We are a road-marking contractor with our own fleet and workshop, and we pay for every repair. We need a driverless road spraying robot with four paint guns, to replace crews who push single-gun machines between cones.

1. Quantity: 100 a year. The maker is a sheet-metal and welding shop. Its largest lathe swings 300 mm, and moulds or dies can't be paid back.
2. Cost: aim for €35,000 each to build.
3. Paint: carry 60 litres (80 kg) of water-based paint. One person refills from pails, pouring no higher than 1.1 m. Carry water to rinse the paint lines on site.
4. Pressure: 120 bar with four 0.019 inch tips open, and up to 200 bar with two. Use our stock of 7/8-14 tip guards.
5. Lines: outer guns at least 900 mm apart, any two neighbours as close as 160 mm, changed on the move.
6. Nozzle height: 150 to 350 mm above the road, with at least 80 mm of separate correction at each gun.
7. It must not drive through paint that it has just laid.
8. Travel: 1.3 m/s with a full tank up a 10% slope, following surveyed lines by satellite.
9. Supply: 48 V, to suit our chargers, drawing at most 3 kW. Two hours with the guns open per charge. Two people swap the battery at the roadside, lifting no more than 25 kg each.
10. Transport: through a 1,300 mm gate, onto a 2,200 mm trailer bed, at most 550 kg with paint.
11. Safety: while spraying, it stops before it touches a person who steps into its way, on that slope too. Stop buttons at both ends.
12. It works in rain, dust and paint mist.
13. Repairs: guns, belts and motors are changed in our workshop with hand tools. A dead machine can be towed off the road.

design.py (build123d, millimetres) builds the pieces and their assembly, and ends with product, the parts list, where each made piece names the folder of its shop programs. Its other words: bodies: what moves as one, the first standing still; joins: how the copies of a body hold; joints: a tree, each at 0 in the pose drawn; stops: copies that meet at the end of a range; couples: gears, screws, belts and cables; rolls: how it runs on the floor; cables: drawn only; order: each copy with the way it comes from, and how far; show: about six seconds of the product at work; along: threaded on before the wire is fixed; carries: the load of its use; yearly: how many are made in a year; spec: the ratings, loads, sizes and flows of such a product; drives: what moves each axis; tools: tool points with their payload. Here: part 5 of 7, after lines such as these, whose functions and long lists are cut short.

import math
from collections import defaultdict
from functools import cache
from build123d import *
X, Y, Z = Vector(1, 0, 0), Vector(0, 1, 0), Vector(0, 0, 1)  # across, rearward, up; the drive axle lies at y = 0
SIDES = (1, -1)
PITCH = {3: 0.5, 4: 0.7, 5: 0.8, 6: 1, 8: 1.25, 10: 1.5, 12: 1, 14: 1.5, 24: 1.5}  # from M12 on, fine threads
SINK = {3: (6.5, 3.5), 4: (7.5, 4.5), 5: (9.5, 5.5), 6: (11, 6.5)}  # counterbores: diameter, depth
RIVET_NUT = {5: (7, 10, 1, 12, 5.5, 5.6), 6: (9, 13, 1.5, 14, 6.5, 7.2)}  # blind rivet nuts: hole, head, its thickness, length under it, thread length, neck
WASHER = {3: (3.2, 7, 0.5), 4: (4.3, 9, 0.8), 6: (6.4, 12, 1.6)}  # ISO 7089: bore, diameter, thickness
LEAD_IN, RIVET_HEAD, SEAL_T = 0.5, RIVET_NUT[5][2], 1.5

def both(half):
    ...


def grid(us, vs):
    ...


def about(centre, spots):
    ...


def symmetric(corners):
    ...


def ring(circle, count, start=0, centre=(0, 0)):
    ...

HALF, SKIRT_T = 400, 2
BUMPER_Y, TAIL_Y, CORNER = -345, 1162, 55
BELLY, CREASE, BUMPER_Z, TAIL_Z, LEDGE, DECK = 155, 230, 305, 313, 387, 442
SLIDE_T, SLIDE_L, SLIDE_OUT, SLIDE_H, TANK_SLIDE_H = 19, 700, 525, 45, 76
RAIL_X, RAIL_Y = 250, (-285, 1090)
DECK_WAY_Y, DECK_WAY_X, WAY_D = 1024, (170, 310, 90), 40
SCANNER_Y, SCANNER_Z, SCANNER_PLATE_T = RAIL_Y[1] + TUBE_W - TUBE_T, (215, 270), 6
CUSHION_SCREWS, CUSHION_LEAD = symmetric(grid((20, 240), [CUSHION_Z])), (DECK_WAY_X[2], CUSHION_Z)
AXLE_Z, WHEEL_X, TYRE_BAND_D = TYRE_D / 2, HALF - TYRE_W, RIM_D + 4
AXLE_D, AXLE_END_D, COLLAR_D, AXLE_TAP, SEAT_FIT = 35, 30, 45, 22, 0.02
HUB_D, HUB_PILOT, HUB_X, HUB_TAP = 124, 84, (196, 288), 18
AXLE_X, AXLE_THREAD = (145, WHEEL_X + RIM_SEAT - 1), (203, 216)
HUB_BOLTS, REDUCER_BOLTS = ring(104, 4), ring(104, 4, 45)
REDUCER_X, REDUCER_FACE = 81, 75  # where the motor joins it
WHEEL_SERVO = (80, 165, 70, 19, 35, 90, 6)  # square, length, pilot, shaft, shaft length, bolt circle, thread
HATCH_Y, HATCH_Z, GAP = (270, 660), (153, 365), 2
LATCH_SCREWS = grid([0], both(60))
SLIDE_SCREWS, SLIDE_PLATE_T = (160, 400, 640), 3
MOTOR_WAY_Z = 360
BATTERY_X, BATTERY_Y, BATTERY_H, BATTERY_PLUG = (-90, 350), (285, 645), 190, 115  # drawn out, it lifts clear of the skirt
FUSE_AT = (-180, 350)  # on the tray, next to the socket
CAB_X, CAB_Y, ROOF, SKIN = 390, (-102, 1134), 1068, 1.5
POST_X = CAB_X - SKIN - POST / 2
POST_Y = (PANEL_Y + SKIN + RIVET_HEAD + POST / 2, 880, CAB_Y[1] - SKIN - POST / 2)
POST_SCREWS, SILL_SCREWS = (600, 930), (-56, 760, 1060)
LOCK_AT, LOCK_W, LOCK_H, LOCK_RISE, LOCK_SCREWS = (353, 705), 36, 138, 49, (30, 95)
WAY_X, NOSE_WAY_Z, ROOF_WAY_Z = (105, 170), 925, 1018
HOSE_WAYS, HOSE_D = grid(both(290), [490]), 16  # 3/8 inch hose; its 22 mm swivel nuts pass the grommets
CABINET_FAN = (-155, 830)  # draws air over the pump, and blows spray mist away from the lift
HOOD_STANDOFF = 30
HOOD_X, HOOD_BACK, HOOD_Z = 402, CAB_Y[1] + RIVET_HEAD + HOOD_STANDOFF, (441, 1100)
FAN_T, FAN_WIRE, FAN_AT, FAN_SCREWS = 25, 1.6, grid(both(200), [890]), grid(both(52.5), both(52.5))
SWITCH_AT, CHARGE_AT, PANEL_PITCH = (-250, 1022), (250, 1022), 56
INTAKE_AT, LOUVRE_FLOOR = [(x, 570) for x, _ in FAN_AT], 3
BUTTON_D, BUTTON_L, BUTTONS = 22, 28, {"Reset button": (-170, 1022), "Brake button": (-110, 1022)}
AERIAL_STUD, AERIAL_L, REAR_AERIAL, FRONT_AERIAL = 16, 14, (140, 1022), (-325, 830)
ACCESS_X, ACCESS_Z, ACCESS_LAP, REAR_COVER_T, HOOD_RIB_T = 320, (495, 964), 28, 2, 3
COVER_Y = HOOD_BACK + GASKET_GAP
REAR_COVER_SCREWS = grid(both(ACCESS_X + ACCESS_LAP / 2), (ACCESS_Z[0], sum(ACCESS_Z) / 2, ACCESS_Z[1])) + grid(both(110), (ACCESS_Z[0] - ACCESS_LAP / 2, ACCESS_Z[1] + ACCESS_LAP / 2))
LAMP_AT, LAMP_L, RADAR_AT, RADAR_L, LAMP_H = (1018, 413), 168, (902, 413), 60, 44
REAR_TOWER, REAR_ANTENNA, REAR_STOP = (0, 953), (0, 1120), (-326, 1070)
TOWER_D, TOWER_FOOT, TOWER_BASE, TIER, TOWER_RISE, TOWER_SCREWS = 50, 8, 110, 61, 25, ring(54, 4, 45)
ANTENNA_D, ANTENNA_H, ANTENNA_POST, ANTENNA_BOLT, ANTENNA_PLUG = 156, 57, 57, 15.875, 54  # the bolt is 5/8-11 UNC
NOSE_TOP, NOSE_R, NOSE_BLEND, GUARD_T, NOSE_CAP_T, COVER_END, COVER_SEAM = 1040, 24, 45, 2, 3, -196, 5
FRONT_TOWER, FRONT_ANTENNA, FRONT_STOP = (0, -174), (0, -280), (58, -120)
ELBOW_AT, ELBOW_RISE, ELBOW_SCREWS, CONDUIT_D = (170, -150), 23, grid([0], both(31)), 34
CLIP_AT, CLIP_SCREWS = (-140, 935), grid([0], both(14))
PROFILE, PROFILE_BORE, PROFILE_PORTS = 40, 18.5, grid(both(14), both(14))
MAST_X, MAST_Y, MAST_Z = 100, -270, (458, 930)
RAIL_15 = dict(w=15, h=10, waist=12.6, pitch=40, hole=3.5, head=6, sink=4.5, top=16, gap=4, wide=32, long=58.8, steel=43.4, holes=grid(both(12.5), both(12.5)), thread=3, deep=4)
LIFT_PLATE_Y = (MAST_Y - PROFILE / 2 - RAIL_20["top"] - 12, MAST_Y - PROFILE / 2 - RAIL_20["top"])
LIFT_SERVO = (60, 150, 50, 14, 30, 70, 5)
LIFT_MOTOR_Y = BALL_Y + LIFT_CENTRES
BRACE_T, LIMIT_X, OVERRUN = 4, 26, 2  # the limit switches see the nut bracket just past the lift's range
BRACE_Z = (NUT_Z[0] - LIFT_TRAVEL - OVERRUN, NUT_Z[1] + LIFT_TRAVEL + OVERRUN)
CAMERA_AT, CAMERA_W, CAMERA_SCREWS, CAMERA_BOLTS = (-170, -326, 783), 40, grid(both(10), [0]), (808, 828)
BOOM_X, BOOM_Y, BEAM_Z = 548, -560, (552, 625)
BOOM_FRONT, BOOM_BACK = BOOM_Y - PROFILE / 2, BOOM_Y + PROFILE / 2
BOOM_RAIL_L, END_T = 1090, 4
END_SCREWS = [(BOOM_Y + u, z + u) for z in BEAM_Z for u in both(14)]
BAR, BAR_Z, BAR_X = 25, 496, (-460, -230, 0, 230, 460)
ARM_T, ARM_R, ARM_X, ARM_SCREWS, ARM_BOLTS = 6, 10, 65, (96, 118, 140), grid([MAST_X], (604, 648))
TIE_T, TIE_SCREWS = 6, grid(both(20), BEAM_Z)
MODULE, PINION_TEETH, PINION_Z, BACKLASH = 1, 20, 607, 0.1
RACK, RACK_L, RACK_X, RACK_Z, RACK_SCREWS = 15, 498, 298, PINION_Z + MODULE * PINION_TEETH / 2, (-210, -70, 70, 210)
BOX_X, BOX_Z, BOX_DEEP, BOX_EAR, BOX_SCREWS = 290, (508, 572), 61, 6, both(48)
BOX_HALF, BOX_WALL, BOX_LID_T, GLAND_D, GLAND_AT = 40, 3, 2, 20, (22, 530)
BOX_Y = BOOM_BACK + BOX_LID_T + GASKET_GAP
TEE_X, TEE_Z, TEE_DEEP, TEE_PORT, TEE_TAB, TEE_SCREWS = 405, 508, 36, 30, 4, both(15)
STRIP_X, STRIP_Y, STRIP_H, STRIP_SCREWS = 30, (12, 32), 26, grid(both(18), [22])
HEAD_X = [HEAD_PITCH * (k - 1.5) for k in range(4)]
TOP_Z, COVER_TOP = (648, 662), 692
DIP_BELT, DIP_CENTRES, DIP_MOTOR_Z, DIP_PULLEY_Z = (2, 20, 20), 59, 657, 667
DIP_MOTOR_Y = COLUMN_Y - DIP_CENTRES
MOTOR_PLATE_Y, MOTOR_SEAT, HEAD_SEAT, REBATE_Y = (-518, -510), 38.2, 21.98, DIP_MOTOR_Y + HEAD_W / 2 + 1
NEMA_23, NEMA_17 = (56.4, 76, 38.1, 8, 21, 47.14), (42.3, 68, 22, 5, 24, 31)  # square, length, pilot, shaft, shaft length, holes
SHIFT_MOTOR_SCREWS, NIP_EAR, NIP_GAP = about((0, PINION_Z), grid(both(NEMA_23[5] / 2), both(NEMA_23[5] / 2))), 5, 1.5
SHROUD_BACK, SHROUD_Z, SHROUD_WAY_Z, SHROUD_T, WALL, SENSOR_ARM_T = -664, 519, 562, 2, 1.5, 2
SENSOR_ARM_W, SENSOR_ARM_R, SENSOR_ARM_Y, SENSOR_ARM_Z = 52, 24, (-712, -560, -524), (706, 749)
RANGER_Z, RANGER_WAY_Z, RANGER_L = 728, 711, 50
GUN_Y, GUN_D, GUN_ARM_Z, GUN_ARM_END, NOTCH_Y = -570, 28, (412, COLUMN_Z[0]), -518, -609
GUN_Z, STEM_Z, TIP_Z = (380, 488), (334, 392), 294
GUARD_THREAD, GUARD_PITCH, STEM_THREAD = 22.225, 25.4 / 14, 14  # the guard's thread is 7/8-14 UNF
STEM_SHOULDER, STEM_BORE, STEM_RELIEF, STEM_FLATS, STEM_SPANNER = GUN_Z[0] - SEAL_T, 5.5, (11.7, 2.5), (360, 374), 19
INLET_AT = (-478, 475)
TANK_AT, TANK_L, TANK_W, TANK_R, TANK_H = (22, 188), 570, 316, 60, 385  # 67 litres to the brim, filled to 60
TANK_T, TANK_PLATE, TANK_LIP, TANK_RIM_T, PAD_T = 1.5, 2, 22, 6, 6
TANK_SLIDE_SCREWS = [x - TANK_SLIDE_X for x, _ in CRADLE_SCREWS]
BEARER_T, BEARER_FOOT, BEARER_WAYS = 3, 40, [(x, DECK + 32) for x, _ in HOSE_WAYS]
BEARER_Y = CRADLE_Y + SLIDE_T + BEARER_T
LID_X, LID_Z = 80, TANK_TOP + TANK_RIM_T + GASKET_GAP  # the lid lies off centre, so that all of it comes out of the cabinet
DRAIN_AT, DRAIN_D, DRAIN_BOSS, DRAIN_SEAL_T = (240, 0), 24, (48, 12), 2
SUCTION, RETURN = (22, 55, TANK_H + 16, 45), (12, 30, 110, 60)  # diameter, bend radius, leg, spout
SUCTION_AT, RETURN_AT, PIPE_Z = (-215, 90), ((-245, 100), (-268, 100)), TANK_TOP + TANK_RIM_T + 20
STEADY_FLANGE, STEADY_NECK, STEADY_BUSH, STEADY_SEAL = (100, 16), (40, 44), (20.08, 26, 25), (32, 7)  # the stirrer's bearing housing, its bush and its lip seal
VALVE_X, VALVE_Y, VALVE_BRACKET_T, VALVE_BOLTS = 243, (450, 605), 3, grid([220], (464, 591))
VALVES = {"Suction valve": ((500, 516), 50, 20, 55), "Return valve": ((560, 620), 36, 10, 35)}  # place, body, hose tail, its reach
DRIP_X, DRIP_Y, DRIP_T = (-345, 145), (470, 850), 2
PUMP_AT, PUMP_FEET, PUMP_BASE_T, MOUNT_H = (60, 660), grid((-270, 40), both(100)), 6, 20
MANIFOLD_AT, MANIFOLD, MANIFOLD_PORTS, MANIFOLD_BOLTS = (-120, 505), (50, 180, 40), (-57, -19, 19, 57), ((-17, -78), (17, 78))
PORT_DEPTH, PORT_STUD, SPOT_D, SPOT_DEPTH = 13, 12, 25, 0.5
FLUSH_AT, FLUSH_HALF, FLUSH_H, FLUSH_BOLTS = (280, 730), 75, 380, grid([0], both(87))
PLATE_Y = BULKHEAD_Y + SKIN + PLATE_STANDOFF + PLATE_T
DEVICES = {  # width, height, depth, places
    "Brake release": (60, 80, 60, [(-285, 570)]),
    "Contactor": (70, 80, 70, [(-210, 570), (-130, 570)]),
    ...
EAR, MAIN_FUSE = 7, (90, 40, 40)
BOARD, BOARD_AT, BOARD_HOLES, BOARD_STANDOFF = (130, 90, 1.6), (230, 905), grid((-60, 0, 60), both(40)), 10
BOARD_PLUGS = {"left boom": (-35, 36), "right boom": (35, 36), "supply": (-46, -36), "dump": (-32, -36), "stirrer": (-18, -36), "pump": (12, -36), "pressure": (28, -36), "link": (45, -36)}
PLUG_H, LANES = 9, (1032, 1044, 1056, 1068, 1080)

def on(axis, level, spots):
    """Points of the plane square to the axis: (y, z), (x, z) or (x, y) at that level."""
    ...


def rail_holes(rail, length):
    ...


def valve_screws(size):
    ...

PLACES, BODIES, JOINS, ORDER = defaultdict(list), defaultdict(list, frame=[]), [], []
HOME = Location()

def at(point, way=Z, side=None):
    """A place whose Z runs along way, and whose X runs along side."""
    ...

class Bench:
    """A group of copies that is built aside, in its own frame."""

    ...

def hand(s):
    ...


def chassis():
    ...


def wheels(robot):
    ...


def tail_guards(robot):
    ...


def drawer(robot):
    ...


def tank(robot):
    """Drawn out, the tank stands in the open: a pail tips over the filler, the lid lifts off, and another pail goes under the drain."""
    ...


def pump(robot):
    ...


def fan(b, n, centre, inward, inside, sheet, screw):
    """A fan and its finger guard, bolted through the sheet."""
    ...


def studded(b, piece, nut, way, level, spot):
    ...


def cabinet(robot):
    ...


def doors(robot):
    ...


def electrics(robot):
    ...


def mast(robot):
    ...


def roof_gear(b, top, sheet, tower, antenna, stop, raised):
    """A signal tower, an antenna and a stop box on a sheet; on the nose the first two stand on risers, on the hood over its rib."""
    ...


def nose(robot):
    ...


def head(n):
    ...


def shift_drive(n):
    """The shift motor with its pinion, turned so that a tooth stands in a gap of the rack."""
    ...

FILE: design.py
def boom(robot):
    """The lower rail is the master: the upper one is tightened behind a carriage that is run along both, and each rack on a shim over its pinions."""
    b, under = Bench("boom", body="boom"), BEAM_Z[0] - PROFILE / 2
    b.put("Tie plate", Pos(0, BOOM_BACK, 0))
    for name, z in zip(("Lower beam", "Upper beam"), BEAM_Z):
        b.put(name, Pos(0, BOOM_Y, z), -Y)
        b.put("Boom rail", at((0, BOOM_FRONT, z), -Y, X), -Y)
        b.fasten("Cap screw M3x12", -Y, BOOM_FRONT - RAIL_15["h"] + RAIL_15["sink"], grid(rail_holes(RAIL_15, BOOM_RAIL_L), [z]))
    b.fasten("Cap screw M6x16", Y, BOOM_BACK + TIE_T, TIE_SCREWS)
    for x in BAR_X:
        b.put("Slot nut", Pos(x, BOOM_Y, under + 2.5), X, BOOM_X - x + 15)
    b.unit(-Z, 20, *[("Bar spacer", Pos(x, BOOM_Y, BAR_Z + BAR)) for x in BAR_X])
    b.put("Guard bar", Pos(0, BOOM_Y, BAR_Z), -Z)
    b.unit(-Z, 50, *[("Cap screw M5x20", at((x, BOOM_Y, BAR_Z + BAR - 2), -Z)) for x in BAR_X])
    for s in SIDES:
        b.put("Rack", Pos(s * RACK_X, BOOM_BACK, RACK_Z), Y)
        b.fasten("Cap screw M4x20", Y, BOOM_BACK + RACK - SINK[4][1], [(s * RACK_X + u, BEAM_Z[1]) for u in RACK_SCREWS])
    for n, s in ((2, -1), (1, -1), (3, 1), (4, 1)):
        b.mount(HEADS[n], X * s, BOOM_X - s * HEAD_X[n - 1] + 60)
    for n, x in enumerate(HEAD_X, 1):
        b.mount(shift_drive(n), Y, 40)
        lower, upper = (about((x, 0), SHIFT_MOTOR_SCREWS[k::2]) for k in (0, 1))
        b.fasten("Cap screw M4x12", Y, MOTOR_PLATE_Y[1] + 5, upper, f"carriage {n}")
        b.put("Pinion guard", Pos(x, 0, 0), -Z, 45, f"carriage {n}", [Y * 200])
        b.fasten("Cap screw M4x25", Y, MOTOR_PLATE_Y[1] + 5, lower, f"carriage {n}")
        b.fasten("Lock nut M4", -Y, MOTOR_PLATE_Y[0] - NIP_EAR, lower, f"carriage {n}", lambda p: [X * math.copysign(15, p.X - x), Y * 200], 9)
    for s in SIDES:
        b.put("End plate", Pos(s * (BOOM_X + END_T / 2), 0, 0), X * s)
        b.fasten("Cap screw M5x16", X * s, s * (BOOM_X + END_T), END_SCREWS)
        b.put("Hose tee", Pos(s * TEE_X, BOOM_BACK, 0), Y)
        b.fasten("Cap screw M4x12", Y, BOOM_BACK + TEE_TAB, [(s * TEE_X + u, BEAM_Z[0]) for u in TEE_SCREWS])
        box = Bench(f"{hand(s)} box", Pos(s * BOX_X, BOX_Y, 0), "boom")
        box.put("Boom box")
        for u in SIDES:
            box.fasten("Cable gland", X * u, u * BOX_HALF, [GLAND_AT])
            box.fasten("Gland nut", X * -u, u * (BOX_HALF - BOX_WALL), [GLAND_AT], then=lambda p: [Y * -50], travel=12)
        box.put("Terminal strip", HOME, -Y, 50)
        box.fasten("Button screw M3x10", Z, BOX_Z[1], STRIP_SCREWS)
        lid = Bench(f"{hand(s)} box lid", Pos(s * BOX_X, BOOM_BACK, 0), "boom")
        lid.put("Box gasket", Pos(0, BOX_LID_T, 0), Y, glue=[lid.put("Box lid")])
        box.mount(lid, -Y, 30)
        b.mount(box, Y, 60)
        for piece, rise in (("Washer M4", 0), ("Cap screw M4x20", WASHER[4][2])):
            b.fasten(piece, Y, BOX_Y + BOX_EAR + rise, [(s * BOX_X + u, BEAM_Z[0]) for u in BOX_SCREWS])
        b.put(f"{hand(s).title()} boom arm", HOME, Y)
        b.fasten("Cap screw M6x16", Y, BOOM_BACK + ARM_T, [(s * x, BEAM_Z[0]) for x in ARM_SCREWS])
    robot.mount(b, -Y, 80)
    robot.fasten("Cap screw M8x16", -Y, LIFT_PLATE_Y[0] - ARM_T, symmetric(ARM_BOLTS), "boom", then=lambda p: [Y * -40, Z * 450])


def hood(robot):
    b, inside = Bench("hood"), HOOD_BACK - SKIN
    top = b.put("Hood top")
    b.put("Hood rib", Pos(0, 0, HOOD_Z[1] - SKIN), -Z, weld=[top])
    for s in SIDES:
        b.put(f"{hand(s).title()} hood side", HOME, X * s, weld=[top])  # TIG corner welds, ground flush
    b.clinch(5, top, -Y, inside, REAR_COVER_SCREWS)
    b.fasten("Roof grommet", -Z, HOOD_Z[1], [(-ANTENNA_PLUG, REAR_ANTENNA[1])])
    roof_gear(b, HOOD_Z[1], SKIN, REAR_TOWER, REAR_ANTENNA, REAR_STOP, False)
    for name, (x, z) in (("Master switch", SWITCH_AT), ("Charging socket", CHARGE_AT)):
        b.put(name, at((x, HOOD_BACK, z), Y), Y)
        for piece, way, level in (("Button screw M4x16", Y, HOOD_BACK + 7), ("Lock nut M4", -Y, inside)):
            b.fasten(piece, way, level, about((x, z), grid(both(PANEL_PITCH / 2), [0])))
    for name, spot in BUTTONS.items():
        studded(b, name, "Button nut", Y, HOOD_BACK, spot)
    studded(b, "Aerial", "Aerial nut", Y, HOOD_BACK, REAR_AERIAL)
    spots = grid(both(POST_X), POST_SCREWS)
    robot.fasten("Hood standoff", Y, inside - HOOD_STANDOFF, spots)
    robot.mount(b, Y, 20, [Z * 700])
    robot.fasten("Button screw M5x8", Y, HOOD_BACK, spots)
    robot.put("Cover gasket", Pos(0, HOOD_BACK, 0), Y, glue=[top])
    robot.fasten("Gasket stop", Y, HOOD_BACK, REAR_COVER_SCREWS)
    b, outside = Bench("rear cover"), COVER_Y + REAR_COVER_T
    b.put("Rear cover", Pos(0, COVER_Y, 0))
    b.unit(Y, 30, *[("Louvre", Pos(x, outside, z)) for x, z in FAN_AT + INTAKE_AT])
    for n, centre in enumerate(FAN_AT, 2):
        fan(b, n, centre, -1, COVER_Y, REAR_COVER_T + LOUVRE_FLOOR, "Button screw M4x40")
    for centre in INTAKE_AT:
        b.fasten("Button screw M4x12", Y, outside + LOUVRE_FLOOR, about(centre, FAN_SCREWS), travel=30)
        b.fasten("Lock nut M4", -Y, COVER_Y, about(centre, FAN_SCREWS))
    robot.mount(b, Y, 60)
    robot.fasten("Button screw M5x10", Y, outside, REAR_COVER_SCREWS)


HEADS = {n: head(n) for n in (1, 2, 3, 4)}
ROBOT = Bench("robot")
ROBOT.mount(chassis(), Z, 10)
for stage in (mast, tank, pump, drawer, wheels, tail_guards, cabinet, nose, boom, doors, electrics, hood):
    stage(ROBOT)
ORDER.extend(ROBOT.steps)


# ---------------------------------------------------------------- cables and hoses; a run is a list of [body, point, direction]

CABLES, TAKEN = [], defaultdict(float)
POWER, RETURN_LEAD, SIGNAL, MOTOR, SAFETY, HOSE = "red rubber", "black rubber", "grey rubber", "orange rubber", "yellow rubber", "black rubber"


def cable(d, finish, *runs):
    CABLES.append({"d": d, "finish": finish, "through": [station for run in runs for station in run]})


def routed(d, *corners, body="frame"):
    """Straight from corner to corner, with bends of 3.6 diameters."""
    points = [Vector(c) for c in corners]
    ways = [(b - a).normalized() for a, b in zip(points, points[1:])]
    run = [[body, points[0], ways[0]]]
    for p, a, b in zip(points[1:], ways, ways[1:]):
        half, r = math.radians(a.get_angle(b)) / 2, 3.6 * d
        if half > 0.01:
            crown = [[body, p + (b - a).normalized() * r * (1 / math.cos(half) - 1), (a + b).normalized()]]
            run += [[body, p - a * r * math.tan(half), a], *crown * (half > 0.4), [body, p + b * r * math.tan(half), b]]
    return [*run, [body, points[-1], ways[-1]]]


def lay(d, finish, *corners, body="frame"):
    cable(d, finish, routed(d, *corners, body=body))


def draped(body, *stations, x=0, s=1):
    """A free run through (x, y, z, direction), measured from x toward side s."""
    return [[body, Vector(x + s * u, y, z), Vector(s * a, b, c).normalized()] for u, y, z, (a, b, c) in stations]


def strand(run, across, over):
    """A run beside another; its place is counted at the far end, where the run heads forward."""
    side, beside = X, []
    for body, point, way in reversed(run):
        side = (side - way * side.dot(way)).normalized()
        beside.insert(0, [body, point + side * across + way.cross(side) * over, way])
    return beside


def socket(d, name, edge, n=0):
    """The next free socket along the upper (1) or lower (-1) edge of a device."""
    w, h, depth, places = DEVICES[name]
    TAKEN[name, edge, n] += d + 8
    return Vector(places[n][0] - w / 2 + TAKEN[name, edge, n] - d / 2, PLATE_Y + depth, places[n][1] + edge * (h / 2 - 10))


def header(name):
    return Vector(BOARD_AT[0] - BOARD_PLUGS[name][0], PLATE_Y + BOARD_STANDOFF + BOARD[2] + PLUG_H, BOARD_AT[1] + BOARD_PLUGS[name][1])


def loom(d, start, x, z, lane=None):
    """Corners from a socket into a lane behind the devices, along it across to x, then up or down to z."""
    a, y = start if isinstance(start, Vector) else socket(d, *start), lane or LANES[len(CABLES) % len(LANES)]
    return [a, (a.X, y, a.Z), *[(x, y, a.Z)] * (min(abs(x - a.X), abs(z - a.Z)) > 8 * d), (x, y, z)]


def link(d, finish, start, end):
    b = end if isinstance(end, Vector) else socket(d, *end)
    lay(d, finish, *loom(d, start, b.X, b.Z), b)


def overhead(d, start, x, over):
    """Corners through the bulkhead, under the roof, and down to the way into the nose."""
    return [*loom(d, start, x, ROOF_WAY_Z + over), (x, 90, ROOF_WAY_Z + over), (x, -20, NOSE_WAY_Z + over)]


def underfloor(d, start, x, back, z):
    """Corners down through the deck to the level z."""
    a, y = start if isinstance(start, Vector) else socket(d, *start), DECK_WAY_Y + back
    return [a, (a.X, y, a.Z), (x, y, a.Z if abs(x - a.X) > 8 * d else DECK + 30), (x, y, z)]

def panel_wiring():
    switch_in, switch_out, charge_plus, charge_minus = (Vector(x + u, HOOD_BACK - 40, z) for x, z in (SWITCH_AT, CHARGE_AT) for u in both(10))
    plug_x, plug_z, over = BATTERY_X[0] - 22, HATCH_Z[0] + SKIRT_T + BATTERY_PLUG, MOTOR_WAY_Z + 4
    fuse_out, fuse_in = (Vector(FUSE_AT[0] + u, FUSE_AT[1] + 10, HATCH_Z[0] + SKIRT_T + MAIN_FUSE[2]) for u in both(25))
    lay(11, POWER, (plug_x, fuse_in.Y, plug_z), (fuse_in.X, fuse_in.Y, plug_z), fuse_in, body="drawer")
    for finish, start, s, y, end in ((POWER, switch_in, -1, fuse_out.Y, [(fuse_out.X, over), (fuse_out.X, fuse_out.Z)]),
                                     (RETURN_LEAD, ("Bus block", -1), 1, 320, [(plug_x - 43, over), (plug_x - 43, plug_z), (plug_x, plug_z)])):
        x, tray = s * DECK_WAY_X[0], end[0][0]
        tie = tray + SLIDE_OUT / 2  # tied at half the drawer's travel, each lead swings over the battery
        held = routed(11, *underfloor(11, start, x, -8, over), *on(Z, over, [(x, 630), (tie, 580), (tie, 540)]))
        cable(11, finish, held, routed(11, (tray, y + 45, over), *on(Y, y, end), body="drawer"))
    link(11, POWER, ("Contactor", -1), switch_out)
    link(11, POWER, ("Contactor", 1), ("Contactor", -1, 1))
    link(11, POWER, ("Contactor", 1, 1), ("Bus block", 1))
    link(7, POWER, ("Branch fuses", 1), switch_in + Z * 10)
    link(7, POWER, ("Branch fuses", -1), charge_plus)
    link(7, RETURN_LEAD, ("Bus block", -1), charge_minus)
    link(5, POWER, ("Contactor", -1), ("Branch fuses", 1))
    link(5, POWER, ("Branch fuses", -1), ("Converter", -1))
    link(5, RETURN_LEAD, ("Bus block", -1), ("Converter", -1))
    drivers = [("Servo driver", n) for n in range(3)] + [("Stepper driver", n) for n in range(2)]
    for (before, k), (name, n) in zip([("Computer", 0), *drivers], drivers):
        link(8, POWER, ("Bus block", 1), (name, -1, n))
        link(4, "violet rubber", (before, 1, k), (name, 1, n))
    for end in (*[(name, -1) for name in ("Computer", "Satellite receiver", "Safety relay", "Radio")], *[Vector(x + 56, COVER_Y - FAN_T, z - 30) for x, z in FAN_AT]):
        link(4, "blue rubber", ("Converter", 1), end)
    link(4, "blue rubber", ("Safety relay", 1), header("supply"))
    (x, z), y, way, level = CABINET_FAN, CAB_Y[0] + SKIN + FAN_T / 2, 8 - WAY_X[0], ROOF_WAY_Z - 4
    lay(4, "blue rubber", *loom(4, ("Converter", 1), way, level), (way, 90, level), (x + 17, y + 50, z + 85), (x + 17, y, z + 85), (x + 17, y, z + 60))
    for end in (("Satellite receiver", -1), ("Radio", -1), ("Safety relay", -1), header("link")):
        link(4, SIGNAL, ("Computer", -1), end)
    reset, release = on(Y, HOOD_BACK - BUTTON_L, BUTTONS.values())
    for end in (("Contactor", 1), ("Contactor", 1, 1), *[("Servo driver", 1, n) for n in range(3)]):
        link(4, SAFETY, ("Safety relay", -1), end)
    for end in (("Radio", 1), reset):
        link(4, SAFETY, ("Safety relay", 1), end)
    link(4, "blue rubber", ("Converter", 1), ("Brake release", -1))
    for end in (release, ("Servo driver", -1, 0), ("Servo driver", -1, 2)):
        link(4, MOTOR, ("Brake release", 1), end)
    link(4, RETURN_LEAD, ("Radio", 1), on(Y, HOOD_BACK - AERIAL_L, [REAR_AERIAL])[0])
    (x, z), way, level = FRONT_AERIAL, -8 - WAY_X[0], ROOF_WAY_Z - 4
    lay(4, RETURN_LEAD, *loom(4, ("Radio", 1), way, level), (way, 90, level), (x + 60, -40, z + 110), (x, -40, z), (x, CAB_Y[0] + AERIAL_L, z))


def chassis_wiring():
    for n, s in enumerate(reversed(SIDES)):
        plug_y, plug_z = REDUCER_FACE + WHEEL_SERVO[1] - 43, AXLE_Z + WHEEL_SERVO[0] / 2 + 14
        for d, finish, u, back in ((9, MOTOR, 8, -6), (6, "green rubber", -8, 6)):
            x, z = s * (DECK_WAY_X[0] + u), MOTOR_WAY_Z - 8
            lay(d, finish, *underfloor(d, ("Servo driver", -1, 2 * n), x, 5, z), (x, plug_y + back, z), (s * REDUCER_X, plug_y + back, z), (s * REDUCER_X, plug_y + back, plug_z))
        for (y, z), u in ((LAMP_AT, 6), (RADAR_AT, -6)):
            lay(4, SIGNAL, *underfloor(4, ("Computer", -1), s * (DECK_WAY_X[1] + u), 0, z), (s * (CAB_X - 40), y, z), (s * CAB_X, y, z))
    (x, z), level, y = CUSHION_LEAD, sum(SCANNER_Z) / 2, SCANNER_Y + 40
    lay(5, SAFETY, *underfloor(5, ("Safety relay", 1), x, 0, z), (x, TAIL_Y - 10, z))
    lay(6, SAFETY, *underfloor(6, ("Safety relay", 1), -x, 0, z), (-x, RAIL_Y[1] + 15, z), (-x, RAIL_Y[1] + 15, level), (-x, y, level), (-53, y, level))


def roof_wiring():
    top, cap, under = HOOD_Z[1], NOSE_TOP + NOSE_CAP_T, NOSE_TOP - 30
    for start, (x, y), rise in ((("Computer", 1), REAR_TOWER, 0), (("Satellite receiver", 1), (-ANTENNA_PLUG, REAR_ANTENNA[1]), 4), (("Safety relay", 1), REAR_STOP, 0)):
        lay(5, SIGNAL, *loom(5, start, x, top - 22, LANES[0]), (x, y, top - 22), (x, y, top + rise))
    for start, way, (x, y), rise in ((("Computer", 1), 6 - WAY_X[0], FRONT_TOWER, TOWER_RISE), (("Safety relay", 1), WAY_X[0] + 6, FRONT_STOP, 0),
                                     (("Satellite receiver", 1), -6 - WAY_X[0], (-ANTENNA_PLUG, FRONT_ANTENNA[1]), ANTENNA_POST + 4)):
        lay(5, RETURN_LEAD, *overhead(5, start, way, 8), (way, -160, NOSE_WAY_Z + 8), (way, -160, under), (x, y, under), (x, y, cap + rise))
    x, y, z = CAMERA_AT
    lay(5, RETURN_LEAD, *overhead(5, ("Computer", 1), -WAY_X[0], -6), (-WAY_X[0], -135, NOSE_WAY_Z - 6), (x, -135, z - 26), (x, y + 18, z - 26))
    for d, u, z in ((7, -6, 849), (5, 6, 837)):
        x = WAY_X[0] + u
        lay(d, RETURN_LEAD, *overhead(d, ("Servo driver", 1, 1), x, 0), (x, LIFT_MOTOR_Y, NOSE_WAY_Z), (x, LIFT_MOTOR_Y, z), (LIFT_SERVO[0] / 2 + 14, LIFT_MOTOR_Y, z))
    for u, z in zip((4, -4), BRACE_Z):
        x = WAY_X[0] + u
        lay(4, RETURN_LEAD, *overhead(4, ("Servo driver", 1, 1), x, -9), (x, -125, NOSE_WAY_Z - 9), (x, -125, z), (LIMIT_X, -125, z), (LIMIT_X, MAST_Y + PROFILE / 2 + BRACE_T + 35, z))


def manifold_port(n, rise):
    return Vector(MANIFOLD_AT[0] + MANIFOLD_PORTS[n], MANIFOLD_AT[1], DECK + DRIP_T + MANIFOLD[2] - SPOT_DEPTH + SEAL_T + rise)


def valve_ports(name):
    """The common port, the upper one and the rear one."""
    (y, z), size, _, reach = VALVES[name]
    return Vector(VALVE_X - 35, y, z), Vector(VALVE_X + size / 2, y, z + reach), Vector(VALVE_X + size / 2, y + reach, z)


def spout(spot, d, radius, _, length):
    return Vector(TANK_AT[0] + spot[0], TANK_AT[1] + spot[1] + radius + length, PIPE_Z + radius)


def pump_wiring():
    (mx, my), (px, py), (tx, ty), stand, low = MANIFOLD_AT, PUMP_AT, TANK_AT, DECK + DRIP_T + MOUNT_H, ROOF_WAY_Z - 35
    gallery, end, dump = DECK + DRIP_T + MANIFOLD[2] / 2, mx - MANIFOLD[1] / 2 + SPOT_DEPTH - SEAL_T - 50, manifold_port(3, 80)

    def into_the_bay(d, start, u, over):
        return [*loom(d, start, u, ROOF_WAY_Z + over), (u, POST_Y[1] - 30, ROOF_WAY_Z + over)]

    lay(11, SIGNAL, *into_the_bay(11, ("Bus block", -1), -7, -4), (-170, py + 100, low), (-170, py + 100, stand + 390))
    lay(4, SIGNAL, *into_the_bay(4, header("pump"), -5, 9), (-80, py + 100, low), (-80, py + 100, stand + 390))
    lay(4, SIGNAL, *into_the_bay(4, header("dump"), 9, 0), (dump.X, my + 10, low), dump + Y * 10)
    lay(4, SIGNAL, *into_the_bay(4, header("pressure"), 5, -8), (end - 30, my, low), (end - 30, my, gallery), (end, my, gallery))
    x, y, z = tx - TANK_L / 2 - TANK_LIP - 10, ty - BEARER_Y - 10, LID_Z + TANK_PLATE + PAD_T + STEADY_FLANGE[1] + 42
    loop = routed(6, *into_the_bay(6, header("stirrer"), 3, 9), (3, y - 45, ROOF_WAY_Z + 9), (3, y - 45, 820))
    cable(6, SIGNAL, loop, routed(6, (x, y, 820), (x, y, 860), (x, ty - 12, 860), (x, ty - 12, z), (tx - 150, ty - 12, z), body="tank"))  # a third core bonds the tank
    lay(4, "green rubber", (px - 20, py - 70, stand + PUMP_BASE_T), (px - 20, py - 70, stand + 50), (mx + 84, my + 17, stand + 50), (mx + 84, my + 17, gallery + MANIFOLD[2] / 2))  # bond against static


def paint_circuit():
    """Both handles up: the pump draws paint, and the dump valve returns it. Both to the rear: it draws water, and the rinse goes back to the flush tank.
    The relief valve's return passes no valve. The tank's three hoses lie in free bows behind it, and follow it out."""
    (mx, my), (px, py), (fx, fy), stand = MANIFOLD_AT, PUMP_AT, FLUSH_AT, DECK + DRIP_T + MOUNT_H
    gallery, relief, dump = DECK + DRIP_T + MANIFOLD[2] / 2, manifold_port(2, 55), manifold_port(3, 35) + Y * 17

    def to_the_tank(d, end, y, *corners):
        cable(d, "clear", routed(d, *corners), routed(d, (end.X, y, end.Z - 3.7 * d), (end.X, y, end.Z), end, body="tank"))

    common, paint, water = valve_ports("Suction valve")
    to_the_tank(26, spout(SUCTION_AT, *SUCTION), 475, paint, paint + Z * 70)
    lay(26, "clear", common, (px, common.Y, common.Z), (px, py - 60, stand + 52))
    lay(12, "clear", water, water + Y * 30, (fx - 35, fy - FLUSH_HALF - 28, DECK + 20), (fx - 35, fy - FLUSH_HALF, DECK + 20))
    lay(HOSE_D, "blue rubber", (px + 85, py, stand + 92), (px + 85, py, stand + 24), (px + 85, my, stand + 12), (px - 10, my, gallery), (mx + MANIFOLD[1] / 2 - SPOT_DEPTH + SEAL_T + 28, my, gallery))
    common, paint, water = valve_ports("Return valve")
    lay(12, "clear", dump, dump + Y * 48, (dump.X + 20, common.Y + 10, common.Z), (common.X - 60, common.Y, common.Z), common)
    to_the_tank(14, spout(RETURN_AT[0], *RETURN), 445, paint, paint + Z * 40)
    to_the_tank(14, spout(RETURN_AT[1], *RETURN), 432, relief, (relief.X, my, 640), (110, 432, 640), (110, 432, 695))
    top = DECK + FLUSH_H
    lay(12, "clear", water, water + Y * 50, (fx - 40, water.Y + 50, top + 55), (fx - 40, fy + 20, top + 55), (fx - 40, fy + 20, top))


def boom_feed(n, s):
    """A corrugated stretch conduit from the nose to a boom box, with two motor cables and a signal cable; the paint hose is tied along it.
    As the boom sinks, the cables draw on a loop inside the nose, and the hose on its bow above the clip."""
    (ex, ey), level, mid, name = ELBOW_AT, NOSE_TOP + NOSE_CAP_T + ELBOW_RISE, sum(BOX_Z) / 2, f"{hand(s)} boom"
    arch = draped("frame", (ex + 12, ey, level, X), (244, -158, 1048, (0.8, -0.24, -0.55)), (BOX_X, -200, 955, (0.05, -0.4, -0.9)), s=s)
    fall = draped("frame", (BOX_X, -232, 875, (0, -0.42, -0.9)), s=s) + draped("boom", (BOX_X, -378, 598, (0, -0.48, -0.88)), (BOX_X, BOX_Y + BOX_DEEP, mid, -Y), s=s)
    cable(CONDUIT_D, HOSE, arch, fall)
    for d, start, u, over in ((7, ("Stepper driver", 1, n), -7, 6), (7, ("Stepper driver", 1, n), 7, 6), (6, header(name), 0, 11)):
        inside = strand(arch + fall, u, over)
        _, y, z = inside[0][1]
        x, way = s * (ex + level - z), NOSE_WAY_Z + y - ey
        loop = [(x, ey - 85, way), (x + s * 20, ey - 85, way - 110), (x + s * 20, y, way - 110), (x, y, way + 70)]
        cable(d, RETURN_LEAD, routed(d, *overhead(d, start, x, y - ey), *loop, (x, y, z), (x + s * 40, y, z))[:-1], inside[1:],
              draped("boom", (u, BOX_Y + STRIP_Y[1], mid + over, -Y), x=s * BOX_X))
    x, z = HOSE_WAYS[n]
    nipple, low, y = manifold_port(n, 28), BEARER_WAYS[n][1], TANK_AT[1] + BEARER_Y + 62
    across = [(x, y, 605), (x, y, low)] if s < 0 else [(-20, y, 605), (130, y, low), (x, y, low)]
    under = [nipple, (nipple.X, nipple.Y, 605), *across, (x, -20, low), (x, -70, z)]
    climb = routed(HOSE_D, *under, (x, -205, z), (x, -190, 720), (x, CLIP_AT[0] - 20, 860), (x, CLIP_AT[0] - 20, CLIP_AT[1] + 23))
    bow = [(285, -215, 1025, -Y), (278, -272, 972, -Z), (282, -252, 890, (0.2, 0.2, -1))] if s > 0 else [(278, -215, 1010, (-0.3, -1, 0)), (250, -264, 958, -Z), (280, -252, 860, (0.3, 0, -1))]
    tied = draped("boom", (BOX_X + 6, -318, 660, (0.1, -0.42, -0.9)), (TEE_X - 50, -385, 540, (0.7, -0.4, -0.6)), (TEE_X, BOOM_BACK + TEE_DEEP + 50, TEE_Z, -Y), (TEE_X, BOOM_BACK + TEE_DEEP, TEE_Z, -Y), s=s)
    cable(HOSE_D, HOSE, climb, draped("frame", *bow, s=s), tied)


def head_leads(n):
    x, box = HEAD_X[n - 1], math.copysign(BOX_X, HEAD_X[n - 1])
    s, strip_y, tail = math.copysign(1, x - box), BOX_Y + GLAND_AT[0], MOTOR_PLATE_Y[1] + NEMA_23[1]
    inner = abs(x) < BOX_X

    def from_box(back, up, slack=inner):
        """An inner head can move away from its box, so its leads lie in a loop."""
        z, u, y = GLAND_AT[1] + up, BOX_HALF + 46 - back, strip_y + back
        bow = [(u, strip_y + 26, z, Y), (u, tail + 26, z + 12, Y), (u + 22, tail + 48, z + 18, X), (u + 44, tail + 26, z + 24, -Y)]
        return draped("boom", (5, y, BOX_Z[1] - BOX_WALL - STRIP_H, (1, 0, -1)), *[(u, y, z, X) for u in (STRIP_X, BOX_HALF + 22)], *bow * slack, x=box, s=s)

    def fixed(d, *corners):
        return routed(d, *[(x + u, y, z) for u, y, z in corners], body=f"carriage {n}")

    port, (inlet, level) = math.copysign(TEE_X, x) + s * TEE_PORT, INLET_AT
    reach, bow = abs(x - port), inlet + (125 if inner else 90)
    loop = draped(f"gun {n}", (-reach / 2, bow, (level + TEE_Z) / 2, (reach, 0, level - TEE_Z)), x=x, s=s)
    cable(8, HOSE, draped("boom", *[(0, BOOM_BACK + TEE_DEEP + v, TEE_Z, Y) for v in (0, 40)], x=port), loop, draped(f"gun {n}", (0, inlet, level, -Y), x=x))
    slack = draped("boom", (BOX_HALF + 46, strip_y + 30, GLAND_AT[1] - 4, Y), x=box, s=s)
    coil = [(-10 if inner else -60, bow - 20, level + 45, (1, 0, -0.3)), (20, inlet, level, -Y), (20, GUN_Y + 45, level, -Y), (8, GUN_Y + 14.5, level, (-0.5, -0.87, 0))]
    cable(4, HOSE, from_box(0, -4, False), slack, draped(f"gun {n}", *coil, x=x, s=s))
    cable(5, HOSE, from_box(4, 0), fixed(5, (-50 * s, tail - 10, PINION_Z - 25), (-50 * s, tail - 10, PINION_Z), (s * (1.5 - NEMA_23[0] / 2), tail - 10, PINION_Z)))
    for d, k, end in ((5, 0, DIP_MOTOR_Z - NEMA_17[1]), (4, 6, SHROUD_Z + 16))[: 1 + (n == 4)]:
        z, way, u = TOP_Z[1] + 6 + k, SHROUD_WAY_Z + 3 - k, -40 - k
        cable(d, HOSE, from_box(-4, k / 2), fixed(d, (-40 * s, tail - 20, PINION_Z - 25), (-40 * s, tail - 20, z - 26), (u, tail - 60, z - 26), (u, BOOM_Y, z),
                                                  (u, DIP_MOTOR_Y + 25, z), (u, DIP_MOTOR_Y, way), (0, DIP_MOTOR_Y, way), (0, DIP_MOTOR_Y, end)))
    if n != 3:
        y, plug = SENSOR_ARM_Y[2] + 22, (0, SENSOR_ARM_Y[0] + RANGER_L, RANGER_WAY_Z)
        if n == 2:  # this lead hangs from the boom arm
            slung = draped("boom", (-150, -440, 556, (0.7, 0.7, 0)), (-ARM_X - 10, -362, 615, Z), (-ARM_X - 10, -395, 652, -Y))
            cable(5, HOSE, from_box(0, 4, False), slung, fixed(5, (0, y - 15, RANGER_WAY_Z), plug))
        else:
            cable(4, HOSE, from_box(0, 4), fixed(4, (-34 * s, y, PINION_Z - 25), (-34 * s, y, TOP_Z[1]), (0, y, RANGER_WAY_Z), plug))


# Supply. 48 V: battery, 100 Ah, its 150 A fuse in the drawer, master switch, two contactors in series and the fused bus (35 mm2). From the bus:
#   three servo drivers (25 A, 60 A peak; 6 mm2), two stepper drivers (16 A) and the pump (45 A; 10 mm2). 24 V, 14 A: the converter, fed ahead
#   of the contactors through a 15 A fuse; it supplies computer, receiver, safety relay, scanner, radio, brake release and three fans, and
#   through the safety relay's contacts the valve board (6 A). The charging socket has a 40 A fuse.
# Wheel motors: servo drivers 1 and 3; power with brake, and encoder, under the deck. Lift motor, brake, encoder and both limit switches:
#   servo driver 2, under the roof into the nose. Shift and height motors with their encoders: a stepper driver a side, a cable a head,
#   through the conduit to the boom box's strip. Gun coils, rangers, height sensor: the valve board, by the conduit's signal cable.
#   Dump valve, stirrer, transducer, pump enable: the valve board. Towers, lamps, radars, camera: the computer. Antennas: the receiver.
# Stop: both buttons, the radio (an aerial at each end), the scanner and the safety bumper open the safety relay. It takes the torque off the
#   three servo drivers, drops both contactors, whose mirror contacts it watches, cuts the valve board's supply and tells the computer: brakes
#   and guns close and the dump valve opens by their springs, and pump and stirrer stop. It is reset by the button on the tail or from the radio.
# Towing: while its button is held, the brake release lifts both wheel brakes from a battery of its own.
# Paint: four 0.019 inch tips take 4.8 l/min at the spraying pressure of 120 bar, 1.5 kW at the pump's motor. The transducer holds that pressure;
#   for two guns it may be set as high as 200 bar. The pump cuts out at 228, the relief valve opens at 240, and the pressure side bears 250 or more.
# Plugs, lugs, cable ties, hose swivels and hose clips belong to their cables and hoses, and aren't drawn
for wiring in (panel_wiring, chassis_wiring, roof_wiring, pump_wiring, paint_circuit):
    wiring()
for number, boom_side in enumerate(reversed(SIDES)):
    boom_feed(number, boom_side)
for number in HEADS:
    head_leads(number)


# ---------------------------------------------------------------- what each piece is

STEEL, SHEET, STAINLESS, ALLOY, EXTRUSION = "mild steel S235", "steel DC01", "stainless steel 304", "aluminium 6061-T6", "aluminium 6063-T6"
STRONG, LIGHT_SHEET = "structural steel S355", "aluminium 5052-H32"
RED, GREY, DARK, BLACK, ANODISED = "#f0482e paint", "#505153 paint", "#353638 paint", "black paint", "#2b2c2e anodised"


def made(folder, material, finish, **more):
    return {"folder": folder, "material": material, "finish": finish, **more}


def bought(name, material, finish, grams, **more):
    return {"bought": name, "material": material, "finish": finish, "grams": grams, **more}


def male(d, pitch, start, end):
    return [{"male": True, "d": d, "pitch": pitch, "from": [0, 0, start], "to": [0, 0, end]}]


def female(d, axis, span, spots=((0, 0),), pitch=None):
    return [{"male": False, "d": d, "pitch": pitch or PITCH[d], "from": a, "to": b} for a, b in zip(on(axis, span[0], spots), on(axis, span[1], spots))]


def standoff_threads(d, length):
    return male(d, PITCH[d], 0, -min(2 * d, 10)) + female(d, Z, (length, length - 2 * d))


def rivet_threads(d):
    *_, length, thread, _ = RIVET_NUT[d]
    return female(d, Z, (thread - length, -length))


def valve_threads(name):
    return female(5, Z, (0, 9), valve_screws(VALVES[name][1]))


def block_threads(rail):
    return female(rail["thread"], Z, (rail["top"], rail["top"] - rail["deep"]), rail["holes"])


PIECES = {
    "Front member": made("front_member", STEEL, RED),
    "Side rail": made("side_rail", STEEL, RED),
    "Cross member": made("cross_member", STEEL, RED),
    "Tie member": made("tie_member", STEEL, RED),
    "Spine": made("spine", STEEL, RED),
    "Castor post": made("castor_post", STEEL, RED),
    "Outrigger": made("outrigger", STEEL, RED),
    "Castor pad": made("castor_pad", STEEL, RED),
    "Castor web": made("castor_web", STEEL, RED),
    "Axle plate": made("axle_plate", STRONG, RED),
    "Slide plate": made("slide_plate", STEEL, RED),
    "Ledge": made("ledge", SHEET, RED),
    "Deck": made("deck", STEEL, RED),
    "Left skirt": made("left_skirt", SHEET, RED),
    "Right skirt": made("right_skirt", SHEET, RED),
    "Front bumper": made("front_bumper", SHEET, RED),
    "Rear bumper": made("rear_bumper", SHEET, RED),
    "Battery tray": made("battery_tray", SHEET, RED),
    "Hatch": made("hatch", SHEET, RED),
    "Axle": made("axle", "alloy steel 42CrMo4", "bright steel", threads=male(AXLE_D, 1.5, *AXLE_THREAD)),
    "Hub housing": made("hub_housing", "steel C45", "zinc steel"),
    "Rim": made("rim", "aluminium A356", RED),
    "End washer": made("end_washer", STEEL, "zinc steel"),
    "Hub cap": made("hub_cap", ALLOY, RED),
    "Tank floor": made("tank_floor", STAINLESS, STAINLESS),
    "Tank shell": made("tank_shell", STAINLESS, STAINLESS),
    "Tank rim": made("tank_rim", STAINLESS, STAINLESS),
    "Lid gasket": made("lid_gasket", "foam", "black rubber"),
    "Tank lid": made("tank_lid", STAINLESS, STAINLESS),
    "Suction pipe": made("suction_pipe", STAINLESS, STAINLESS),
    "Return pipe": made("return_pipe", STAINLESS, STAINLESS),
    "Stirrer shaft": made("stirrer_shaft", STAINLESS, STAINLESS),
    "Paddle": made("paddle", STAINLESS, STAINLESS),
    "Drip tray": made("drip_tray", LIGHT_SHEET, "aluminium"),
    "Manifold": made("manifold", "stainless steel 303", STAINLESS),
    "Front rail": made("front_rail", STEEL, GREY),
    "Front post": made("front_post", STEEL, GREY),
    "Sill": made("sill", STEEL, GREY),
    "Post": made("post", STEEL, GREY),
    "Header": made("header", STEEL, GREY),
    "Roof bow": made("roof_bow", STEEL, GREY),
    "Cabinet roof": made("cabinet_roof", SHEET, GREY),
    "Cabinet side": made("cabinet_side", SHEET, GREY),
    "Rear band": made("rear_band", SHEET, GREY),
    "Left service panel": made("left_service_panel", LIGHT_SHEET, GREY),
    "Left door": made("left_door", SHEET, GREY),
    "Left hood side": made("left_hood_side", LIGHT_SHEET, RED),
    "Left boom arm": made("left_boom_arm", STRONG, BLACK),
    "Right service panel": made("right_service_panel", LIGHT_SHEET, GREY),
    "Right door": made("right_door", SHEET, GREY),
    "Right hood side": made("right_hood_side", LIGHT_SHEET, RED),
    "Right boom arm": made("right_boom_arm", STRONG, BLACK),
    "Hood top": made("hood_top", LIGHT_SHEET, RED),
    "Bulkhead": made("bulkhead", LIGHT_SHEET, "aluminium"),
    "Electrical plate": made("electrical_plate", LIGHT_SHEET, "aluminium"),
    "Valve board": made("valve_board", "FR4", "green"),
    "Mast foot": made("mast_foot", ALLOY, ANODISED),
    "Mast head": made("mast_head", ALLOY, ANODISED),
    "Mast post": made("mast_post", EXTRUSION, ANODISED),
    "Column": made("column", EXTRUSION, ANODISED),
    "Lower beam": made("lower_beam", EXTRUSION, ANODISED),
    "Upper beam": made("upper_beam", EXTRUSION, ANODISED),
    "Nut bracket": made("nut_bracket", ALLOY, ANODISED),
    "Lift plate": made("lift_plate", ALLOY, ANODISED),
    "Mast brace": made("mast_brace", STEEL, BLACK),
    "Mast stay": made("mast_stay", STEEL, BLACK),
    "Camera bracket": made("camera_bracket", STEEL, BLACK),
    "Mast guard": made("mast_guard", LIGHT_SHEET, DARK),
    "Nose cap": made("nose_cap", LIGHT_SHEET, DARK),
    "Nose cover": made("nose_cover", LIGHT_SHEET, RED),
    "Tower riser": made("tower_riser", "ASA", "black plastic"),
    "Hose clip": made("hose_clip", "ASA", "black plastic"),
    "Boom box": made("boom_box", "ASA", "black plastic"),
    "Belt cover": made("belt_cover", SHEET, DARK),
    "Shroud": made("shroud", STRONG, DARK),
    "Sensor arm": made("sensor_arm", SHEET, DARK),
    "Sensor arm cheek": made("sensor_arm_cheek", SHEET, DARK),
    "Sensor arm floor": made("sensor_arm_floor", SHEET, DARK),
    "Antenna post": made("antenna_post", ALLOY, ANODISED),
    "Gun arm": made("gun_arm", ALLOY, ANODISED),
    "Clamp cap": made("clamp_cap", ALLOY, ANODISED),
    "Top plate": made("top_plate", ALLOY, ANODISED),
    "Carriage plate": made("carriage_plate", ALLOY, ANODISED),
    "Motor plate": made("motor_plate", ALLOY, ANODISED),
    "Stem": made("stem", "stainless steel 303", "blackened steel", threads=male(14, 1.5, STEM_SHOULDER + 3, STEM_Z[1]) + male(GUARD_THREAD, GUARD_PITCH, STEM_Z[0], STEM_Z[0] + STEM_THREAD)),
    "Pinion": made("pinion", "steel C45", "blackened steel"),
    "Tie plate": made("tie_plate", STEEL, BLACK),
    "End plate": made("end_plate", STEEL, BLACK),
    "Guard bar": made("guard_bar", EXTRUSION, ANODISED),
    "Bar spacer": made("bar_spacer", ALLOY, ANODISED),
    "Gasket stop": made("gasket_stop", STAINLESS, STAINLESS),
    "Lid pad": made("lid_pad", STAINLESS, STAINLESS),
    "Door rib": made("door_rib", STEEL, GREY),
    "Door stop arm": made("door_stop_arm", STRONG, GREY),
    "Door stop": made("door_stop", STRONG, GREY),
    "Hood rib": made("hood_rib", LIGHT_SHEET, RED),
    "Rear cover": made("rear_cover", LIGHT_SHEET, RED),
    "Pinion guard": made("pinion_guard", "ASA", "black plastic"),
    "Belt guard": made("belt_guard", "ASA", "black plastic"),
    "Sensor arm foot": made("sensor_arm_foot", ALLOY, ANODISED),
    "Slide gusset": made("slide_gusset", STEEL, RED),
    "Lashing lug": made("lashing_lug", STRONG, RED),
    "Scanner plate": made("scanner_plate", STEEL, RED),
    "Door strike": made("door_strike", STRONG, GREY),
    "Roof dam": made("roof_dam", STEEL, GREY),
    "Hood seal": made("hood_seal", "foam", "black rubber"),
    "Cover gasket": made("cover_gasket", "foam", "black rubber"),
    "Box lid": made("box_lid", LIGHT_SHEET, ANODISED),
    "Box gasket": made("box_gasket", "foam", "black rubber"),
    "Tank bearer": made("tank_bearer", STEEL, "zinc steel"),
    "Tank cradle": made("tank_cradle", LIGHT_SHEET, "aluminium"),
    "Drain boss": made("drain_boss", STAINLESS, STAINLESS),
    "Stirrer housing": made("stirrer_housing", ALLOY, ANODISED),
    "Valve bracket": made("valve_bracket", STEEL, "zinc steel"),
    "Castor plate": bought("swivel castor, top plate 140 x 110, 200 x 50 polyurethane, 300 kg", "zinc steel", "zinc steel", 723),
    "Castor fork": bought("swivel castor, top plate 140 x 110, 200 x 50 polyurethane, 300 kg", "zinc steel", "zinc steel", 1078),
    "Castor wheel": bought("swivel castor, top plate 140 x 110, 200 x 50 polyurethane, 300 kg", "polyurethane on nylon", "black plastic", 1240),
    "Tyre": bought("solid tyre 390 x 104 x 290, block tread vulcanised on a flanged steel band, 450 kg", "rubber", "black rubber", 5500),
    "Tyre band": bought("solid tyre 390 x 104 x 290, block tread vulcanised on a flanged steel band, 450 kg", "steel", "#f0482e paint", 1720),
    "Bearing cup": bought("taper roller bearing 30207, 35 x 72 x 18.25", "bearing steel", "ground steel", 106),
    "Bearing cone": bought("taper roller bearing 30207, 35 x 72 x 18.25", "bearing steel", "ground steel", 214),
    "Axle nut": bought("self-locking slotted bearing nut M35 x 1.5", "steel", "bright steel", 65, threads=female(AXLE_D, Z, (0, 8), pitch=1.5)),
    "Spindle nut": bought("self-locking slotted bearing nut M15 x 1", "steel", "bright steel", 16, threads=female(15, Z, (0, 8), pitch=1)),
    "Shaft seal": bought("rotary shaft seal 45 x 72 x 8, type A, nbr", "rubber", "black rubber", 35),
    "Wheel key": bought("parallel key DIN 6885 A 10 x 8 x 50", "steel C45", "bright steel", 30),
    "Drive key": bought("parallel key DIN 6885 A 8 x 7 x 40", "steel C45", "bright steel", 17),
    "Reducer": bought("right-angle planetary reducer 40:1, frame 90, hollow output 30, 110 N m rated, 220 N m peak", "steel and aluminium", "black paint", 4600, threads=female(6, Y, (REDUCER_FACE, REDUCER_FACE - 14), ring(WHEEL_SERVO[5], 4, 45, (0, REDUCER_X))) + female(8, Z, (HUB_X[0], HUB_X[0] - 20), REDUCER_BOLTS)),
    "Reducer output": bought("right-angle planetary reducer 40:1, frame 90, hollow output 30, 110 N m rated, 220 N m peak", "steel", "bright steel", 1400),
    "Reducer input": bought("right-angle planetary reducer 40:1, frame 90, hollow output 30, 110 N m rated, 220 N m peak", "steel", "bright steel", 200),
    "Wheel motor": bought("servo motor 48 V 750 W, 2.4 N m, 3000 rpm, with brake and encoder", "aluminium", "black paint", 3400),
    "Wheel motor shaft": bought("servo motor 48 V 750 W, 2.4 N m, 3000 rpm, with brake and encoder", "steel", "ground steel", 120),
    "Lift motor": bought("servo motor 48 V 400 W, 1.27 N m, 3000 rpm, with brake and encoder", "aluminium", "black paint", 1700, threads=female(5, Z, (0, -8), ring(LIFT_SERVO[5], 4, 45))),
    "Lift motor shaft": bought("servo motor 48 V 400 W, 1.27 N m, 3000 rpm, with brake and encoder", "steel", "ground steel", 60),
    "Shift motor": bought("closed-loop stepper motor NEMA 23, 48 V 2.8 A, 1.2 N m, multi-turn absolute encoder", "steel", "black paint", 800),
    "Shift motor shaft": bought("closed-loop stepper motor NEMA 23, 48 V 2.8 A, 1.2 N m, multi-turn absolute encoder", "steel", "ground steel", 16),
    "Height motor": bought("closed-loop stepper motor NEMA 17, 48 V 2 A, 0.55 N m, multi-turn absolute encoder", "steel", "black paint", 450, threads=female(3, Z, (0, -5), grid(both(NEMA_17[5] / 2), both(NEMA_17[5] / 2)))),
    "Height motor shaft": bought("closed-loop stepper motor NEMA 17, 48 V 2 A, 0.55 N m, multi-turn absolute encoder", "steel", "ground steel", 7),
    "Hatch latch": bought("flush paddle cam latch 72 x 132, brass inserts, adjustable cam", "PA6-GF30", "black plastic", 130, threads=female(4, Z, (0, 4.5), LATCH_SCREWS)),
    "Hatch cam": bought("flush paddle cam latch 72 x 132, brass inserts, adjustable cam", "zinc steel", "blackened steel", 55),
    "Door lock": bought("cabinet cam lock with grip plate 138 x 36, adjustable cam", "zinc", "black paint", 220, threads=female(4, Z, (0, 6), grid([0], LOCK_SCREWS))),
    "Door cam": bought("cabinet cam lock with grip plate 138 x 36, adjustable cam", "zinc", "chrome", 80),
    "Door catch": bought("pot magnet 16 x 4.5, stud M4, 75 N", "steel", "nickel", 7, threads=male(4, 0.7, 0, -4)),
    "Slide track": bought("ball bearing slide 45 x 19, 700 long, 525 travel, locks in and out, front release lever, 100 kg a pair", "zinc steel", "yellow zinc steel", 1280, threads=female(5, Z, (0, 6), grid(SLIDE_SCREWS, [0]))),
    "Slide runner": bought("ball bearing slide 45 x 19, 700 long, 525 travel, locks in and out, front release lever, 100 kg a pair", "zinc steel", "yellow zinc steel", 1050, threads=female(5, Z, (SLIDE_T, 8), grid(SLIDE_SCREWS, [0]))),
    "Slide lever": bought("ball bearing slide 45 x 19, 700 long, 525 travel, locks in and out, front release lever, 100 kg a pair", "zinc steel", "#e0b040 plastic", 20),
    "Tank slide track": bought("ball bearing slide 76 x 19, 700 long, 525 travel, locks in and out, front release lever, 220 kg a pair", "zinc steel", "zinc steel", 2300, threads=female(5, Z, (0, 6), grid(TANK_SLIDE_SCREWS, [0]))),
    "Tank slide runner": bought("ball bearing slide 76 x 19, 700 long, 525 travel, locks in and out, front release lever, 220 kg a pair", "zinc steel", "zinc steel", 1700, threads=female(5, Z, (SLIDE_T, 8), grid(TANK_SLIDE_SCREWS, [0]))),
    "Tank slide lever": bought("ball bearing slide 76 x 19, 700 long, 525 travel, locks in and out, front release lever, 220 kg a pair", "zinc steel", "#e0b040 plastic", 20),
    "Battery": bought("LiFePO4 battery pack 48 V 100 Ah with protection board, thermistor and two handles", "steel case", "dark blue paint", 45000),
    "Filler": bought("tank filler neck 120 with gasket, basket strainer and vented screw cap", "stainless steel", "stainless steel", 650),
    "Stirrer motor": bought("worm gear motor 24 V 60 W, 60 rpm, 5 N m, cross-drilled shaft 12", "aluminium", "aluminium", 1400),
    "Stirrer motor shaft": bought("worm gear motor 24 V 60 W, 60 rpm, 5 N m, cross-drilled shaft 12", "stainless steel", "ground steel", 42),
    "Stirrer bush": bought("sintered bronze bush 20 x 26 x 25", "bronze", "bronze", 38),
    "Stirrer seal": bought("rotary shaft seal 20 x 32 x 7, type A, FKM", "rubber", "black rubber", 6),
    "Stirrer pin": bought("spring pin ISO8752 4 x 20, stainless", "stainless steel", "stainless steel", 1.2),
    "Pump mount": bought("rubber buffer mount 30 x 20 M8, stud 20 mm and tapped hole", "rubber on steel plates", "black rubber", 44, threads=male(8, 1.25, 0, -20) + female(8, Z, (MOUNT_H, MOUNT_H - 7))),
    "Lift buffer": bought("rubber stop buffer 20 x 30, stud M6", "rubber on a steel plate", "black rubber", 19, threads=male(6, 1, 0, -10)),
    "Pump drive": bought("airless piston paint pump 48 V 2 kW, 6 l/min, 228 bar, with filter and pressure control", "aluminium and steel", "blue paint", 26000, threads=female(48, Z, (235, 268), pitch=2)),
    "Pump cylinder": bought("airless piston paint pump 48 V 2 kW, 6 l/min, 228 bar, with filter and pressure control", "stainless steel", "stainless steel", 4200, threads=male(48, 2, 235, 262)),
    "Bonded seal": bought("bonded seal M14, 14.7 x 22 x 1.5, stainless ring, FKM lip, 400 bar", "stainless steel", "stainless steel", 1.8),
    "Drain seal": bought("bonded seal M24, 24.7 x 32 x 2, stainless ring, FKM lip", "stainless steel", "stainless steel", 4),
    "Drain plug": bought("screw plug M24 x 1.5 with collar and hexagon socket", "stainless steel", "stainless steel", 65, threads=male(DRAIN_D, 1.5, 0, -14)),
    "Hose nipple": bought("hose nipple M14 x 1.5 to 3/8 inch, 350 bar", "stainless steel", "stainless steel", 45, threads=male(14, 1.5, 0, -PORT_STUD)),
    "Relief valve": bought("relief valve 240 bar, M14 x 1.5", "stainless steel", "stainless steel", 150, threads=male(14, 1.5, 0, -PORT_STUD)),
    "Dump valve": bought("solenoid dump valve 24 V 12 W, normally open, 250 bar, M14 x 1.5", "stainless steel", "black plastic", 380, threads=male(14, 1.5, 0, -PORT_STUD)),
    "Pressure transducer": bought("pressure transducer 250 bar, 24 V, M14 x 1.5", "stainless steel", "stainless steel", 90, threads=male(14, 1.5, 0, -PORT_STUD)),
    "Flush tank": bought("flush water tank 8 l with feet and cap", "HDPE", "white plastic", 700),
    "Suction valve": bought("three-way ball valve 3/4 inch, L-port, PTFE seats, hose tails, 63 bar", "stainless steel", "stainless steel", 850, threads=valve_threads("Suction valve")),
    "Suction valve handle": bought("three-way ball valve 3/4 inch, L-port, PTFE seats, hose tails, 63 bar", "stainless steel", "blue plastic", 50),
    "Return valve": bought("three-way ball valve 3/8 inch, L-port, PTFE seats, hose tails, 63 bar", "stainless steel", "stainless steel", 330, threads=valve_threads("Return valve")),
    "Return valve handle": bought("three-way ball valve 3/8 inch, L-port, PTFE seats, hose tails, 63 bar", "stainless steel", "blue plastic", 50),
    "Side lamp": bought("LED side lamp 24 V 3 W, 168 x 44", "PC", "white plastic", 70),
    "Side radar": bought("side radar sensor 24 V 1 W, 60 x 44", "PC", "black plastic", 35),
    "Scanner": bought("outdoor safety laser scanner 24 V 7 W, 4 m protective field, PL d", "aluminium", "#f5d800 paint", 1150),
    "Safety bumper": bought("two-channel safety bumper switch 740 x 66 x 100, 24 V", "polyurethane on aluminium", "black plastic", 1100),
    "Wall grommet": bought("rubber grommet for hole 40, sheet 1.5", "rubber", "black rubber", 5, flexible=True),
